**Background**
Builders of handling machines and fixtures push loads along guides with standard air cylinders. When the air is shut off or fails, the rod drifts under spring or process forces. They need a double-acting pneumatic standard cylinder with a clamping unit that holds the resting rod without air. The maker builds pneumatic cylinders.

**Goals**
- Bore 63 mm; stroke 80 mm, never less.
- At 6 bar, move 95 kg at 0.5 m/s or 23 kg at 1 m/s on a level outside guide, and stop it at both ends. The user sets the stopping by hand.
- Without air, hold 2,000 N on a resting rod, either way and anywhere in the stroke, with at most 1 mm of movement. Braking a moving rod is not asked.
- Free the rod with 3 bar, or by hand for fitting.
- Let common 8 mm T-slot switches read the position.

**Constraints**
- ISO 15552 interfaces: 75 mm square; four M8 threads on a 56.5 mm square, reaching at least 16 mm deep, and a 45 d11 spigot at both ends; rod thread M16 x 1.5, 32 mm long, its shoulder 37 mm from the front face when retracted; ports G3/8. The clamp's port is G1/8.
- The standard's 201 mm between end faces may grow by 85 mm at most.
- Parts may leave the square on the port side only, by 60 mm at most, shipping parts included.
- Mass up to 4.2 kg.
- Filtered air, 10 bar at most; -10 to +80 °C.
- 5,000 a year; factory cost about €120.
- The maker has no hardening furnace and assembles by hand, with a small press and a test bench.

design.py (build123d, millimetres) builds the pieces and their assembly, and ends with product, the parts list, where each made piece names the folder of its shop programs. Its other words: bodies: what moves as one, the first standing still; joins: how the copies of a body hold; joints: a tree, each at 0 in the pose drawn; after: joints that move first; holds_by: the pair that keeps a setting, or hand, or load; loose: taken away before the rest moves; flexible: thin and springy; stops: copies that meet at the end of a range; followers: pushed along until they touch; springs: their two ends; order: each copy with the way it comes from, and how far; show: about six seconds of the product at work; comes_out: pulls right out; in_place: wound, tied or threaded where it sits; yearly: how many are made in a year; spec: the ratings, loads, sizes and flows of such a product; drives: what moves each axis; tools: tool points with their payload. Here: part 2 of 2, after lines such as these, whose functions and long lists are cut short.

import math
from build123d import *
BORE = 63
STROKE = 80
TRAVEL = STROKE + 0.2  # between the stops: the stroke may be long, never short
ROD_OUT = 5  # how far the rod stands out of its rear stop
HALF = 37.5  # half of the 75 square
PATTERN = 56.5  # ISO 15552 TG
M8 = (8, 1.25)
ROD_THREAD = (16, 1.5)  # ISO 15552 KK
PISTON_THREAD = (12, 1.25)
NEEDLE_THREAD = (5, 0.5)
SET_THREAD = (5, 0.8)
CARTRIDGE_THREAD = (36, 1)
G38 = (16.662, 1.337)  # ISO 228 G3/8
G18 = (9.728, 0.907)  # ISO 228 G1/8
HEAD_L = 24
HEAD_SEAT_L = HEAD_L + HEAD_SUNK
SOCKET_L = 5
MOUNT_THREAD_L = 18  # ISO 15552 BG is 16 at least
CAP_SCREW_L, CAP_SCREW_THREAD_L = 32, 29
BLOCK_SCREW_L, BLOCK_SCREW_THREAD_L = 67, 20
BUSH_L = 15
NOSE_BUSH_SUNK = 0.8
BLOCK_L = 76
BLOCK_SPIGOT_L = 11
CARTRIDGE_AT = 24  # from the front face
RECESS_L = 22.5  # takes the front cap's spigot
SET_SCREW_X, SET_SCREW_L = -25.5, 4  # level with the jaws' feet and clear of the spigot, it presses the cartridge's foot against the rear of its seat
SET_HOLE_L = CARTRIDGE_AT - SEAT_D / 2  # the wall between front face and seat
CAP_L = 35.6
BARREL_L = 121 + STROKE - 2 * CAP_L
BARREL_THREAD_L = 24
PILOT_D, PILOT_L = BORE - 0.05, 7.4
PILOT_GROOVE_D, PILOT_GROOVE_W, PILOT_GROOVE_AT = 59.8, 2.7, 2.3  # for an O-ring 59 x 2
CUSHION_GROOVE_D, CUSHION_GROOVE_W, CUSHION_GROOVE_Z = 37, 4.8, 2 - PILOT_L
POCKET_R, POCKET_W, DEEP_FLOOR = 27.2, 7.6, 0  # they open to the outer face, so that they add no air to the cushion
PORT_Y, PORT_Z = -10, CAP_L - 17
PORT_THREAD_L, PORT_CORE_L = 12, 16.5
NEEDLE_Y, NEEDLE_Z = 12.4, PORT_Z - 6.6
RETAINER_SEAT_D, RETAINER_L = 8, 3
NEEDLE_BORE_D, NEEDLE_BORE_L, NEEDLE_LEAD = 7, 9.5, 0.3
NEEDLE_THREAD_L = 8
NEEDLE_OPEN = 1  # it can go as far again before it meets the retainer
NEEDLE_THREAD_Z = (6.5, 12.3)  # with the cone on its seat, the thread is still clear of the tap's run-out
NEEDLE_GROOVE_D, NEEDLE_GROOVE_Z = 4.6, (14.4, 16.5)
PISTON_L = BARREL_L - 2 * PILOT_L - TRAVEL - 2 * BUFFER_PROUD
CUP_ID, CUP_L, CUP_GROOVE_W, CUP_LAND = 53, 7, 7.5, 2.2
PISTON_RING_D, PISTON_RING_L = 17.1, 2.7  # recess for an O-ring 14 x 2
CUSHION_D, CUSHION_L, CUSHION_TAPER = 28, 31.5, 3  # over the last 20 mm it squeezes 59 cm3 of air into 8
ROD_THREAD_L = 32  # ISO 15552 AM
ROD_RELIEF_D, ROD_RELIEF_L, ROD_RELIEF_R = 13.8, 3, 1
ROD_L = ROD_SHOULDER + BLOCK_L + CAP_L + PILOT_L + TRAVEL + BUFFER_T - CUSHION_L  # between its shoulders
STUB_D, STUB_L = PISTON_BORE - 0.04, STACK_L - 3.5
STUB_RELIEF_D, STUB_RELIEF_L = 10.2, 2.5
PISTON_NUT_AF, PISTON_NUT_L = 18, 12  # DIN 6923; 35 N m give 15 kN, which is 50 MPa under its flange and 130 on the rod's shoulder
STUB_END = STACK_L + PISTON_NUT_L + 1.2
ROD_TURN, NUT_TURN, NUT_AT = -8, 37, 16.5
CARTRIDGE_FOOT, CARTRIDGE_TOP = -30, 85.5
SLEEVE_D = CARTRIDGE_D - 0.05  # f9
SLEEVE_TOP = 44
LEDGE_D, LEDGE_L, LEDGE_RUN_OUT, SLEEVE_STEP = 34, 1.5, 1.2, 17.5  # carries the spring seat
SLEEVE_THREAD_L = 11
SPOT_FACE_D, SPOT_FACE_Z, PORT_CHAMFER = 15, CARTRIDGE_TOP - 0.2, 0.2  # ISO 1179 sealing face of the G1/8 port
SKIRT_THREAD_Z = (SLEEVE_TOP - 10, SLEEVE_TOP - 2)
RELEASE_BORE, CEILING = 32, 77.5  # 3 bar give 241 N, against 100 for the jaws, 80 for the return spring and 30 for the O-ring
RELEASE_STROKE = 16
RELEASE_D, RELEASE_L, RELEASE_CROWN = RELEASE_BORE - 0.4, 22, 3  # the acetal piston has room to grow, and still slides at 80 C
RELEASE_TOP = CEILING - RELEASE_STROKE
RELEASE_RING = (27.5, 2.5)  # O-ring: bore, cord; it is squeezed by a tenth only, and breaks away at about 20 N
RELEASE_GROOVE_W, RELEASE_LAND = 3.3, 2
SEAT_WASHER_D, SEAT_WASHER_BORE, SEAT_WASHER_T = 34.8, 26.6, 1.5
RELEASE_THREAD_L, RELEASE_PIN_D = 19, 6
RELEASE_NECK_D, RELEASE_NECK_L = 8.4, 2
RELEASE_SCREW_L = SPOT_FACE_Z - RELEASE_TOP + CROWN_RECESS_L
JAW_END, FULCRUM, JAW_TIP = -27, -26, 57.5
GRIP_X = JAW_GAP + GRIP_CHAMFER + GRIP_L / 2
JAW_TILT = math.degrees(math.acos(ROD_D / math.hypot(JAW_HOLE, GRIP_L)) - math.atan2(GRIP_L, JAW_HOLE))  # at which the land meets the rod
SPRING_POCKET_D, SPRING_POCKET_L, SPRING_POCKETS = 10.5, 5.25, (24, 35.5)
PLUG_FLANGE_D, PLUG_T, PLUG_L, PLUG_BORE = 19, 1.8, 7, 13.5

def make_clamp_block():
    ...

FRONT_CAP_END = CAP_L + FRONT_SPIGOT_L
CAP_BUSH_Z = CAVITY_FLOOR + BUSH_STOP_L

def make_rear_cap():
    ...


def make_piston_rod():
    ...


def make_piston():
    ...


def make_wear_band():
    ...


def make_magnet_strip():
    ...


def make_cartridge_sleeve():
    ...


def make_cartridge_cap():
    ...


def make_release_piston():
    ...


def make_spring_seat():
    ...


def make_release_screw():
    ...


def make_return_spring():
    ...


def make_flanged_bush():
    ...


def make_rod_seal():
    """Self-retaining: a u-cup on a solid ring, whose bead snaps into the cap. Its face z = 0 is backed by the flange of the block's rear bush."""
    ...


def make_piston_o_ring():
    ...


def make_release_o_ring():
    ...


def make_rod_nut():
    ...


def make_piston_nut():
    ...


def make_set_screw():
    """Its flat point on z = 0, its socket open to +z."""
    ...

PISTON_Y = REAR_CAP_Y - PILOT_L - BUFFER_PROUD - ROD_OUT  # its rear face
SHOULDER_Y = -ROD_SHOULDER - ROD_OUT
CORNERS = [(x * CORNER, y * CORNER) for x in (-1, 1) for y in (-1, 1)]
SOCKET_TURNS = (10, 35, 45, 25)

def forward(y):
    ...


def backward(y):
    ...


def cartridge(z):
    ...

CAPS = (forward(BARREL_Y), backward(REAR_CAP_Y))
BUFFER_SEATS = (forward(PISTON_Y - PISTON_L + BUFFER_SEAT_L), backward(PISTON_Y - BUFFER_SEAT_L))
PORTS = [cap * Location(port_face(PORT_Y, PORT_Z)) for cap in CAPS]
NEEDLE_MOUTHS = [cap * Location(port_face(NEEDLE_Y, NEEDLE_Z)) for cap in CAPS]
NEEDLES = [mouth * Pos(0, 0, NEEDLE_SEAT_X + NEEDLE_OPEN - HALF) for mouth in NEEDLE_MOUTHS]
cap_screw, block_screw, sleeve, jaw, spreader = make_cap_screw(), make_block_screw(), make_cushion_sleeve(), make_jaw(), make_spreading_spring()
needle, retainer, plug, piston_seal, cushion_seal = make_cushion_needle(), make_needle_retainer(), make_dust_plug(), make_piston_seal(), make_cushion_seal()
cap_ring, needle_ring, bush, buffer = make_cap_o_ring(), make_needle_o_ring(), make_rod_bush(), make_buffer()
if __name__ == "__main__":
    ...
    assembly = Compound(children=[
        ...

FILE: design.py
        CAPS[1] * make_rear_cap(),  # Rear cap-1
        *[cap * Pos(x, y, CAP_L - HEAD_SEAT_L) * cap_screw for cap in CAPS for x, y in CORNERS],  # Cap screw
        *[cap * Pos(0, 0, -PILOT_GROOVE_AT - PILOT_GROOVE_W / 2) * cap_ring for cap in CAPS],  # Cap O-ring
        *[cap * Pos(0, 0, CUSHION_GROOVE_Z + CUSHION_GROOVE_W) * Rot(180, 0, 0) * cushion_seal for cap in CAPS],  # Cushion seal
        CAPS[0] * Pos(0, 0, CAP_BUSH_Z) * bush,  # Rod bush-1
        CAPS[0] * Pos(0, 0, FRONT_CAP_END) * Rot(180, 0, 0) * make_rod_seal(),  # Rod seal-1
        *[place * needle for place in NEEDLES],  # Cushion needle
        *[place * Pos(0, 0, sum(NEEDLE_GROOVE_Z) / 2) * needle_ring for place in NEEDLES],  # Needle O-ring
        *[mouth * Pos(0, 0, -RETAINER_L) * retainer for mouth in NEEDLE_MOUTHS],  # Needle retainer
        *[port * plug for port in PORTS],  # Dust plug
        forward(SHOULDER_Y) * Rot(0, 0, ROD_TURN) * make_piston_rod(),  # Piston rod-1
        forward(SHOULDER_Y - NUT_AT) * Rot(0, 0, NUT_TURN) * make_rod_nut(),  # Rod nut-1
        forward(PISTON_Y) * make_piston(),  # Piston-1
        *[seat * sleeve for seat in BUFFER_SEATS],  # Cushion sleeve
        *[seat * buffer for seat in BUFFER_SEATS],  # Buffer
        BUFFER_SEATS[1] * Pos(0, 0, CUSHION_L) * make_piston_nut(),  # Piston nut-1
        BUFFER_SEATS[0] * Pos(0, 0, -PISTON_RING_L / 2) * make_piston_o_ring(),  # Piston O-ring-1
        forward(PISTON_Y - PISTON_L + CUP_LAND + CUP_GROOVE_W) * piston_seal,  # Piston seal-1
        backward(PISTON_Y - CUP_LAND - CUP_GROOVE_W) * piston_seal,  # Piston seal-2
        forward(PISTON_Y - PISTON_L / 2) * make_wear_band(),  # Wear band-1
        forward(PISTON_Y - PISTON_L / 2) * Rot(0, 0, 90) * make_magnet_strip(),  # Magnet strip-1
        forward(0) * make_clamp_block(),  # Clamp block-1
        *[forward(HEAD_SEAT_L) * Pos(x, y) * Rot(0, 0, turn) * block_screw for (x, y), turn in zip(CORNERS, SOCKET_TURNS)],  # Block screw
        forward(CARTRIDGE_AT - SLEEVE_D / 2) * Pos(SET_SCREW_X, 0) * make_set_screw(),  # Set screw-1
        forward(NOSE_BUSH_SUNK + BUSH_L - BLOCK_SPIGOT_L) * bush,  # Rod bush-2
        backward(BLOCK_L - RECESS_L) * make_flanged_bush(),  # Flanged bush-1
        cartridge(0) * make_cartridge_sleeve(),  # Cartridge sleeve-1
        cartridge(0) * make_cartridge_cap(),  # Cartridge cap-1
        cartridge(0) * Rot(0, 0, 180) * jaw,  # Jaw-1
        cartridge(0) * jaw,  # Jaw-2
        *[forward(CARTRIDGE_AT + SPRING_POCKET_L) * Pos(z, 0) * spreader for z in SPRING_POCKETS],  # Spreading spring
        cartridge(SLEEVE_STEP) * make_spring_seat(),  # Spring seat-1
        cartridge(SLEEVE_STEP + SEAT_WASHER_T) * make_return_spring(),  # Return spring-1
        cartridge(RELEASE_TOP) * make_release_piston(),  # Release piston-1
        cartridge(RELEASE_TOP - RELEASE_LAND - RELEASE_GROOVE_W / 2) * make_release_o_ring(),  # Release O-ring-1
        cartridge(SPOT_FACE_Z) * Rot(0, 0, 25) * make_release_screw(),  # Release screw-1
    ])


def thread(size, male, start, end):
    return {"male": male, "d": size[0], "pitch": size[1], "from": list(start), "to": list(end)}


def axial(size, male, z0, z1, x=0, y=0):
    return thread(size, male, (x, y, z0), (x, y, z1))


def screw_threads(length, thread_l):
    return [axial(M8, True, thread_l - length, -length), axial(M8, False, HEAD_L - SOCKET_L, HEAD_L - MOUNT_THREAD_L)]


def copies(name, first, last):
    return [f"{name}-{k}" for k in range(first, last + 1)]


def at(place):
    return [round(v, 3) for v in place.position]


CAP_THREADS = [
    thread(G38, False, (HALF, PORT_Y, PORT_Z), (HALF - PORT_THREAD_L, PORT_Y, PORT_Z)),
    thread(NEEDLE_THREAD, False, (HALF - NEEDLE_BORE_L, NEEDLE_Y, NEEDLE_Z), (HALF - NEEDLE_BORE_L - NEEDLE_THREAD_L, NEEDLE_Y, NEEDLE_Z))]
FRONT, REAR, SIDE = [0, -1, 0], [0, 1, 0], [1, 0, 0]
NEEDLE_TURN = 360 * NEEDLE_OPEN / NEEDLE_THREAD[1]
RELEASE_TURN = 360 * RELEASE_STROKE / G18[1]
RELEASE_OUT = 360 * (RELEASE_SCREW_L + 1) / G18[1]
ROD_TIP = at(forward(SHOULDER_Y - ROD_THREAD_L))
HOLDING_FORCE = 2000  # N, of the clamp on a resting rod
LINED = "mild steel strip with sintered bronze and PTFE lining"

product = {
    "name": "ISO 15552 air cylinder 63 x 80 with rod clamping unit",
    "yearly": 5000,
    "pieces": {
        "Barrel": {"folder": "barrel", "material": "aluminium 6063-T6", "finish": "anodised aluminium",
                   "threads": [axial(M8, False, z0, z1, x, y) for x, y in CORNERS for z0, z1 in ((0, BARREL_THREAD_L), (BARREL_L, BARREL_L - BARREL_THREAD_L))]},
        "Front cap": {"folder": "front_cap", "material": "aluminium A380", "finish": "aluminium", "threads": CAP_THREADS},
        "Rear cap": {"folder": "rear_cap", "material": "aluminium A380", "finish": "aluminium", "threads": CAP_THREADS},
        "Clamp block": {"folder": "clamp_block", "material": "aluminium 6063-T6", "finish": "anodised aluminium",
                        "threads": [axial(SET_THREAD, False, 0, -SET_HOLE_L, SET_SCREW_X)]},
        "Cap screw": {"folder": "cap_screw", "material": "bolt steel 23MnB4", "finish": "zinc steel", "threads": screw_threads(CAP_SCREW_L, CAP_SCREW_THREAD_L)},
        "Block screw": {"folder": "block_screw", "material": "bolt steel 23MnB4", "finish": "zinc steel", "threads": screw_threads(BLOCK_SCREW_L, BLOCK_SCREW_THREAD_L)},
        "Piston rod": {"folder": "piston_rod", "material": "stainless steel 420", "finish": "stainless steel",
                       "threads": [axial(ROD_THREAD, True, ROD_THREAD_L, ROD_RELIEF_L), axial(PISTON_THREAD, True, -ROD_L - STUB_END, -ROD_L - STUB_L - STUB_RELIEF_L)]},
        "Piston": {"folder": "piston", "material": "aluminium 6061-T6", "finish": "aluminium"},
        "Cushion sleeve": {"folder": "cushion_sleeve", "material": "aluminium 6061-T6", "finish": "aluminium"},
        "Buffer": {"folder": "buffer", "material": "TPU", "finish": "#1f7a6b rubber"},
        "Wear band": {"folder": "wear_band", "material": "acetal (POM)", "finish": "white plastic", "flexible": True},
        "Cushion needle": {"folder": "cushion_needle", "material": "brass C360", "finish": "brass", "threads": [axial(NEEDLE_THREAD, True, *NEEDLE_THREAD_Z)]},
        "Needle retainer": {"folder": "needle_retainer", "material": "brass C360", "finish": "nickel"},
        "Cartridge sleeve": {"folder": "cartridge_sleeve", "material": "aluminium 6061-T6", "finish": "anodised aluminium",
                             "threads": [axial(CARTRIDGE_THREAD, False, SLEEVE_TOP, SLEEVE_TOP - SLEEVE_THREAD_L)]},
        "Cartridge cap": {"folder": "cartridge_cap", "material": "aluminium 6061-T6", "finish": "anodised aluminium",
                          "threads": [axial(CARTRIDGE_THREAD, True, *SKIRT_THREAD_Z), axial(G18, False, SPOT_FACE_Z, CEILING)]},
        # At 2000 N each edge of a jaw's land bears 11.5 kN, and the eye 110 MPa on average and 350 at the sides of the hole.
        "Jaw": {"folder": "jaw", "material": "brass CW704R", "finish": "brass"},
        "Release piston": {"folder": "release_piston", "material": "acetal (POM)", "finish": "white plastic"},
        "Spring seat": {"folder": "spring_seat", "material": "stainless steel 304", "finish": "stainless steel"},
        "Spreading spring": {"folder": "spreading_spring", "material": "spring steel", "finish": "spring steel"},
        "Return spring": {"folder": "return_spring", "material": "spring steel", "finish": "spring steel"},
        "Release screw": {"folder": "release_screw", "material": "brass C360", "finish": "brass", "threads": [axial(G18, True, -RELEASE_NECK_L, -RELEASE_THREAD_L)]},
        "Rod bush": {"bought": "wrapped composite bush 20 x 23 x 15", "material": LINED, "finish": "#4a382c steel", "grams": 11.4},
        "Flanged bush": {"bought": "flanged composite bush 20 x 23 x 11.5, flange 30", "material": LINED, "finish": "tin-plated steel", "grams": 12},
        "Piston seal": {"bought": "pneumatic piston seal 63 x 53 x 7, polyurethane u-cup, 16 bar", "material": "TPU", "finish": "#1f7a6b rubber", "grams": 5.5},
        "Rod seal": {"bought": "self-retaining pneumatic rod seal with wiper 20 x 30 x 10.7, polyurethane 94 Shore A, 16 bar", "material": "TPU", "finish": "#1f7a6b rubber", "grams": 4.4},
        "Cushion seal": {"bought": "floating cushion seal 28 x 36, polyurethane", "material": "TPU", "finish": "#1f7a6b rubber", "grams": 1.8},
        "Magnet strip": {"bought": "flexible magnet strip 5 x 3, rubber-bonded ferrite", "material": "rubber NBR", "finish": "dark brown rubber", "grams": 9.5},  # the rubber is filled with ferrite
        "Cap O-ring": {"bought": "ORING 59x2", "material": "rubber NBR"},
        "Piston O-ring": {"bought": "ORING 14x2", "material": "rubber NBR"},
        "Needle O-ring": {"bought": "ORING 4.5x1.5", "material": "rubber NBR"},
        "Release O-ring": {"bought": "ORING {}x{}".format(*RELEASE_RING), "material": "rubber NBR"},
        "Rod nut": {"bought": "ISO4035 M16x1.5", "finish": "zinc steel"},
        "Piston nut": {"bought": "flange nut M12 x 1.25, smooth, class 8, zinc plated, DIN 6923", "material": "steel, class 8", "finish": "zinc steel", "grams": 22.3,
                       "threads": [axial(PISTON_THREAD, False, 0, PISTON_NUT_L)]},
        "Set screw": {"bought": "set screw M5 x 4, hexagon socket, flat point, class 45H, zinc plated, ISO 4026", "material": "steel, class 45H", "finish": "zinc steel", "grams": 0.5,
                      "threads": [axial(SET_THREAD, True, 0, SET_SCREW_L)]},
        "Dust plug": {"bought": "tapered dust plug for G3/8", "material": "LDPE", "finish": "#e4e4e0 plastic", "grams": 0.6},
    },
    "bodies": {
        "frame": ["Barrel-1"],
        "rod": ["Piston rod-1", "Rod nut-1", "Piston-1", "Piston nut-1", "Piston O-ring-1", "Wear band-1", "Magnet strip-1", *copies("Cushion sleeve", 1, 2), *copies("Buffer", 1, 2),
                *copies("Piston seal", 1, 2)],
        "release piston": ["Release piston-1", "Release O-ring-1"],
        "front jaw": ["Jaw-1"],
        "rear jaw": ["Jaw-2"],
        "release screw": ["Release screw-1"],
        "front needle": ["Cushion needle-1", "Needle O-ring-1"],
        "rear needle": ["Cushion needle-2", "Needle O-ring-2"],
        "front plug": ["Dust plug-1"],
        "rear plug": ["Dust plug-2"],
    },
    "joins": [
        ["Rod bush-1", "Front cap-1", "press"], ["Rod bush-2", "Clamp block-1", "press"], ["Flanged bush-1", "Clamp block-1", "press"],
        ["Needle retainer-1", "Front cap-1", "press"], ["Needle retainer-2", "Rear cap-1", "press"],
        ["Piston nut-1", "Piston rod-1", "glue"], ["Cartridge cap-1", "Cartridge sleeve-1", "glue"], ["Set screw-1", "Clamp block-1", "glue"],  # thread adhesive
    ],
    "joints": [
        # The round rod is not keyed and can also turn
        {"name": "stroke", "type": "slide", "on": "frame", "moves": "rod", "at": at(forward(0)), "axis": FRONT, "range": [-ROD_OUT, TRAVEL - ROD_OUT]},
        {"name": "release screw", "type": "screw", "on": "frame", "moves": "release screw", "at": at(cartridge(CARTRIDGE_TOP)), "axis": SIDE, "pitch": G18[1], "range": [0, RELEASE_OUT], "comes_out": True},
        # In service the release screw is out, and air through a fitting in its place frees the clamp.
        {"name": "clamp", "type": "slide", "on": "frame", "moves": "release piston", "at": at(cartridge(RELEASE_TOP)), "axis": SIDE, "range": [0, RELEASE_STROKE], "after": {"release screw": RELEASE_TURN}},
        # The jaws have no pins: they rock on their heels. The range is that of new jaws on an unloaded rod; load and wear take them on toward JAW_ROOM
        {"name": "front jaw", "type": "hinge", "on": "frame", "moves": "front jaw", "at": [FULCRUM, CARTRIDGE_AT - GRIP_X, HALF], "axis": [0, 0, -1], "range": [0, JAW_TILT]},
        {"name": "rear jaw", "type": "hinge", "on": "frame", "moves": "rear jaw", "at": [FULCRUM, CARTRIDGE_AT + GRIP_X, HALF], "axis": [0, 0, 1], "range": [0, JAW_TILT]},
        *[{"name": f"{end} needle", "type": "screw", "on": "frame", "moves": f"{end} needle", "at": at(NEEDLES[k]), "axis": SIDE, "pitch": NEEDLE_THREAD[1], "range": [-NEEDLE_TURN, NEEDLE_TURN],
           "holds_by": [f"Needle O-ring-{k + 1}", f"{end.title()} cap-1"]} for k, end in enumerate(("front", "rear"))],
        *[{"name": f"{end} plug", "type": "slide", "on": "frame", "moves": f"{end} plug", "at": at(PORTS[k]), "axis": SIDE, "range": [0, 2 * PLUG_L], "loose": True} for k, end in enumerate(("front", "rear"))],
    ],
    "stops": [
        {"joint": "stroke", "at": -ROD_OUT, "between": ["Buffer-2", "Rear cap-1"]},
        {"joint": "stroke", "at": TRAVEL - ROD_OUT, "between": ["Buffer-1", "Front cap-1"]},
        {"joint": "release screw", "at": 0, "between": ["Release screw-1", "Cartridge cap-1"]},
        {"joint": "clamp", "at": RELEASE_STROKE, "between": ["Release piston-1", "Cartridge cap-1"]},
        {"joint": "front jaw", "at": JAW_TILT, "between": ["Jaw-1", "Piston rod-1"]},
        {"joint": "rear jaw", "at": JAW_TILT, "between": ["Jaw-2", "Piston rod-1"]},
    ],
    "followers": [
        {"joint": "front jaw", "between": ["Jaw-1", "Release piston-1"], "toward": 1},
        {"joint": "rear jaw", "between": ["Jaw-2", "Release piston-1"], "toward": 1},
    ],
    "springs": [
        *[{"copy": f"Spreading spring-{k + 1}", "from": ["rear jaw", [z, CARTRIDGE_AT + SPRING_POCKET_L, HALF]], "to": ["front jaw", [z, CARTRIDGE_AT - SPRING_POCKET_L, HALF]]} for k, z in enumerate(SPRING_POCKETS)],
        {"copy": "Return spring-1", "from": ["frame", at(cartridge(SLEEVE_STEP + SEAT_WASHER_T))], "to": ["release piston", at(cartridge(RELEASE_TOP - RELEASE_L))]},
    ],
    # Supply: filtered air from outside valves, 6 bar usual, 10 bar at most. There are no cables, boards or sensors.
    # The rear G3/8 port drives the rod out and the front one draws it in. The cartridge's G1/8 port frees the clamp from 3 bar; vented, the clamp holds.
    # Rated is at 6 bar and peak at 10. The rod draws in with a tenth less, air only frees the clamp, and the brake holds a resting rod only
    # Outside throttles set the speed. With 3 bar of back pressure or more a cushion takes 12 J: the full payload at 0.5 m/s, or 23 kg at the top speed of 1 m/s.
    "drives": [
        {"joint": "stroke", "by": ["Barrel-1", "Piston-1"], "rated": round(0.6 * math.pi * BORE ** 2 / 4), "peak": round(math.pi * BORE ** 2 / 4), "speed": 1000, "brake": True},
        {"joint": "clamp", "by": ["Cartridge cap-1", "Release piston-1"], "rated": round(0.6 * math.pi * RELEASE_BORE ** 2 / 4), "peak": round(math.pi * RELEASE_BORE ** 2 / 4), "speed": 200},
    ],
    "order": [
        {"put": ["Barrel-1"]},
        {"group": "rod", "steps": [
            {"put": ["Piston rod-1"]},
            {"put": ["Cushion sleeve-1"], "from": REAR, "travel": 110},
            {"put": ["Buffer-1"], "from": REAR, "travel": 85},
            {"put": ["Piston O-ring-1"], "from": REAR, "travel": 80},
            {"group": "piston", "steps": [
                {"put": ["Piston-1"]},
                {"put": ["Magnet strip-1"], "in_place": "wound"},
                {"put": ["Wear band-1"], "from": FRONT, "travel": 30},
                {"put": ["Piston seal-1"], "from": FRONT, "travel": 20},
                {"put": ["Piston seal-2"], "from": REAR, "travel": 20}]},
            {"put": ["@piston"], "from": REAR, "travel": 80},
            {"put": ["Buffer-2"], "from": REAR, "travel": 50},
            {"put": ["Cushion sleeve-2"], "from": REAR, "travel": 50},
            {"put": ["Piston nut-1"], "from": REAR, "travel": 15}]},
        {"put": ["@rod"], "from": REAR, "travel": 330},
        {"group": "front cap", "steps": [
            {"put": ["Front cap-1"]},
            {"put": ["Rod bush-1"], "from": FRONT, "travel": 35},
            {"put": ["Rod seal-1"], "from": FRONT, "travel": 15},
            {"put": ["Cushion seal-1"], "from": REAR, "travel": 12},
            {"put": ["Cap O-ring-1"], "from": REAR, "travel": 10},
            {"group": "front needle", "steps": [{"put": ["Cushion needle-1"]}, {"put": ["Needle O-ring-1"], "from": SIDE, "travel": 10}]},
            {"put": ["@front needle"], "from": SIDE, "travel": 30},
            {"put": ["Needle retainer-1"], "from": SIDE, "travel": 10}]},
        {"put": ["@front cap"], "from": FRONT, "travel": 200},
        {"put": copies("Cap screw", 1, 4), "from": FRONT, "travel": 65},
        {"group": "rear cap", "steps": [
            {"put": ["Rear cap-1"]},
            {"put": ["Cushion seal-2"], "from": FRONT, "travel": 12},
            {"put": ["Cap O-ring-2"], "from": FRONT, "travel": 10},
            {"group": "rear needle", "steps": [{"put": ["Cushion needle-2"]}, {"put": ["Needle O-ring-2"], "from": SIDE, "travel": 10}]},
            {"put": ["@rear needle"], "from": SIDE, "travel": 30},
            {"put": ["Needle retainer-2"], "from": SIDE, "travel": 10}]},
        {"put": ["@rear cap"], "from": REAR, "travel": 45},
        {"put": copies("Cap screw", 5, 8), "from": REAR, "travel": 65},
        {"group": "clamping unit", "steps": [
            {"put": ["Clamp block-1"]},
            {"put": ["Rod bush-2"], "from": FRONT, "travel": 25},
            {"put": ["Flanged bush-1"], "from": REAR, "travel": 40},
            {"group": "cartridge", "steps": [
                {"put": ["Cartridge sleeve-1"]},
                {"group": "jaws", "steps": [
                    {"put": ["Jaw-2"]},
                    {"put": copies("Spreading spring", 1, 2), "from": FRONT, "travel": 15},
                    {"put": ["Jaw-1"], "from": FRONT, "travel": 20}]},
                {"put": ["@jaws"], "from": SIDE, "travel": 80},
                {"put": ["Spring seat-1"], "from": SIDE, "travel": 50},
                {"put": ["Return spring-1"], "from": SIDE, "travel": 50},
                {"group": "cartridge head", "steps": [
                    {"put": ["Release piston-1"]},
                    {"put": ["Release O-ring-1"], "from": SIDE, "travel": 12},
                    {"put": ["Cartridge cap-1"], "from": SIDE, "travel": 50}]},
                {"put": ["@cartridge head"], "from": SIDE, "travel": 45},
                {"put": ["Release screw-1"], "from": SIDE, "travel": 30}]},
            {"put": ["@cartridge"], "from": SIDE, "travel": 75}]},
        {"put": ["@clamping unit"], "from": FRONT, "travel": 160},
        {"put": copies("Block screw", 1, 4), "from": FRONT, "travel": 100},
        {"put": ["Set screw-1"], "from": FRONT, "travel": 20},
        {"put": ["Rod nut-1"], "from": FRONT, "travel": 20},
        {"put": copies("Dust plug", 1, 2), "from": SIDE, "travel": 15},
    ],
    "show": [
        {"move": {"stroke": TRAVEL - ROD_OUT}, "seconds": 1.2},
        {"move": {"stroke": -ROD_OUT}, "seconds": 1.2},
        {"move": {"stroke": STROKE / 2}, "seconds": 0.8},
        {"move": {"release screw": RELEASE_TURN, "clamp": RELEASE_STROKE}, "seconds": 1.2},
        {"move": {"release screw": 0, "clamp": 0}, "seconds": 1.2},
        {"move": {"stroke": 0}, "seconds": 0.8},
    ],
    "tools": [{"on": "Piston rod-1", "at": ROD_TIP, "payload_kg": 95}],  # moved along the rod on an outside guide: half the thrust at 6 bar
    "spec": {
        "grams": 3700,
        "size": [128, 355, 75],
        "celsius": [-10, 80],
        "mates": [["Front cap-1", "G3/8"], ["Rear cap-1", "G3/8"], ["Cartridge cap-1", "G1/8"], ["Piston rod-1", "M16x1.5"], ["Clamp block-1", f"holes {PATTERN}"], ["Rear cap-1", f"holes {PATTERN}"]],
        "loads": [{"on": "Piston rod-1", "newtons": HOLDING_FORCE, "way": REAR, "at": ROD_TIP}, {"in": "Barrel-1", "bar": 10}, {"in": "Cartridge cap-1", "bar": 10}],
        "flows": [
            {"of": "air", "bar": 6, "in": at(PORTS[0] * Pos(0, 0, -PORT_THREAD_L)), "out": at(CAPS[0] * Pos(0, POCKET_R, -PILOT_L - 5)), "open": {"stroke": STROKE / 2}, "bore": 6},
            {"of": "air", "bar": 6, "in": at(PORTS[1] * Pos(0, 0, -PORT_THREAD_L)), "out": at(CAPS[1] * Pos(0, POCKET_R, -PILOT_L - 2)), "open": {"stroke": STROKE / 2}, "bore": 6},
            {"of": "air", "bar": 6, "in": at(cartridge(CARTRIDGE_TOP - 2)), "out": at(cartridge(CEILING - 4) * Pos(RELEASE_BORE / 4, 0)), "open": {"release screw": RELEASE_OUT}, "bore": 4},
        ],
    },
}
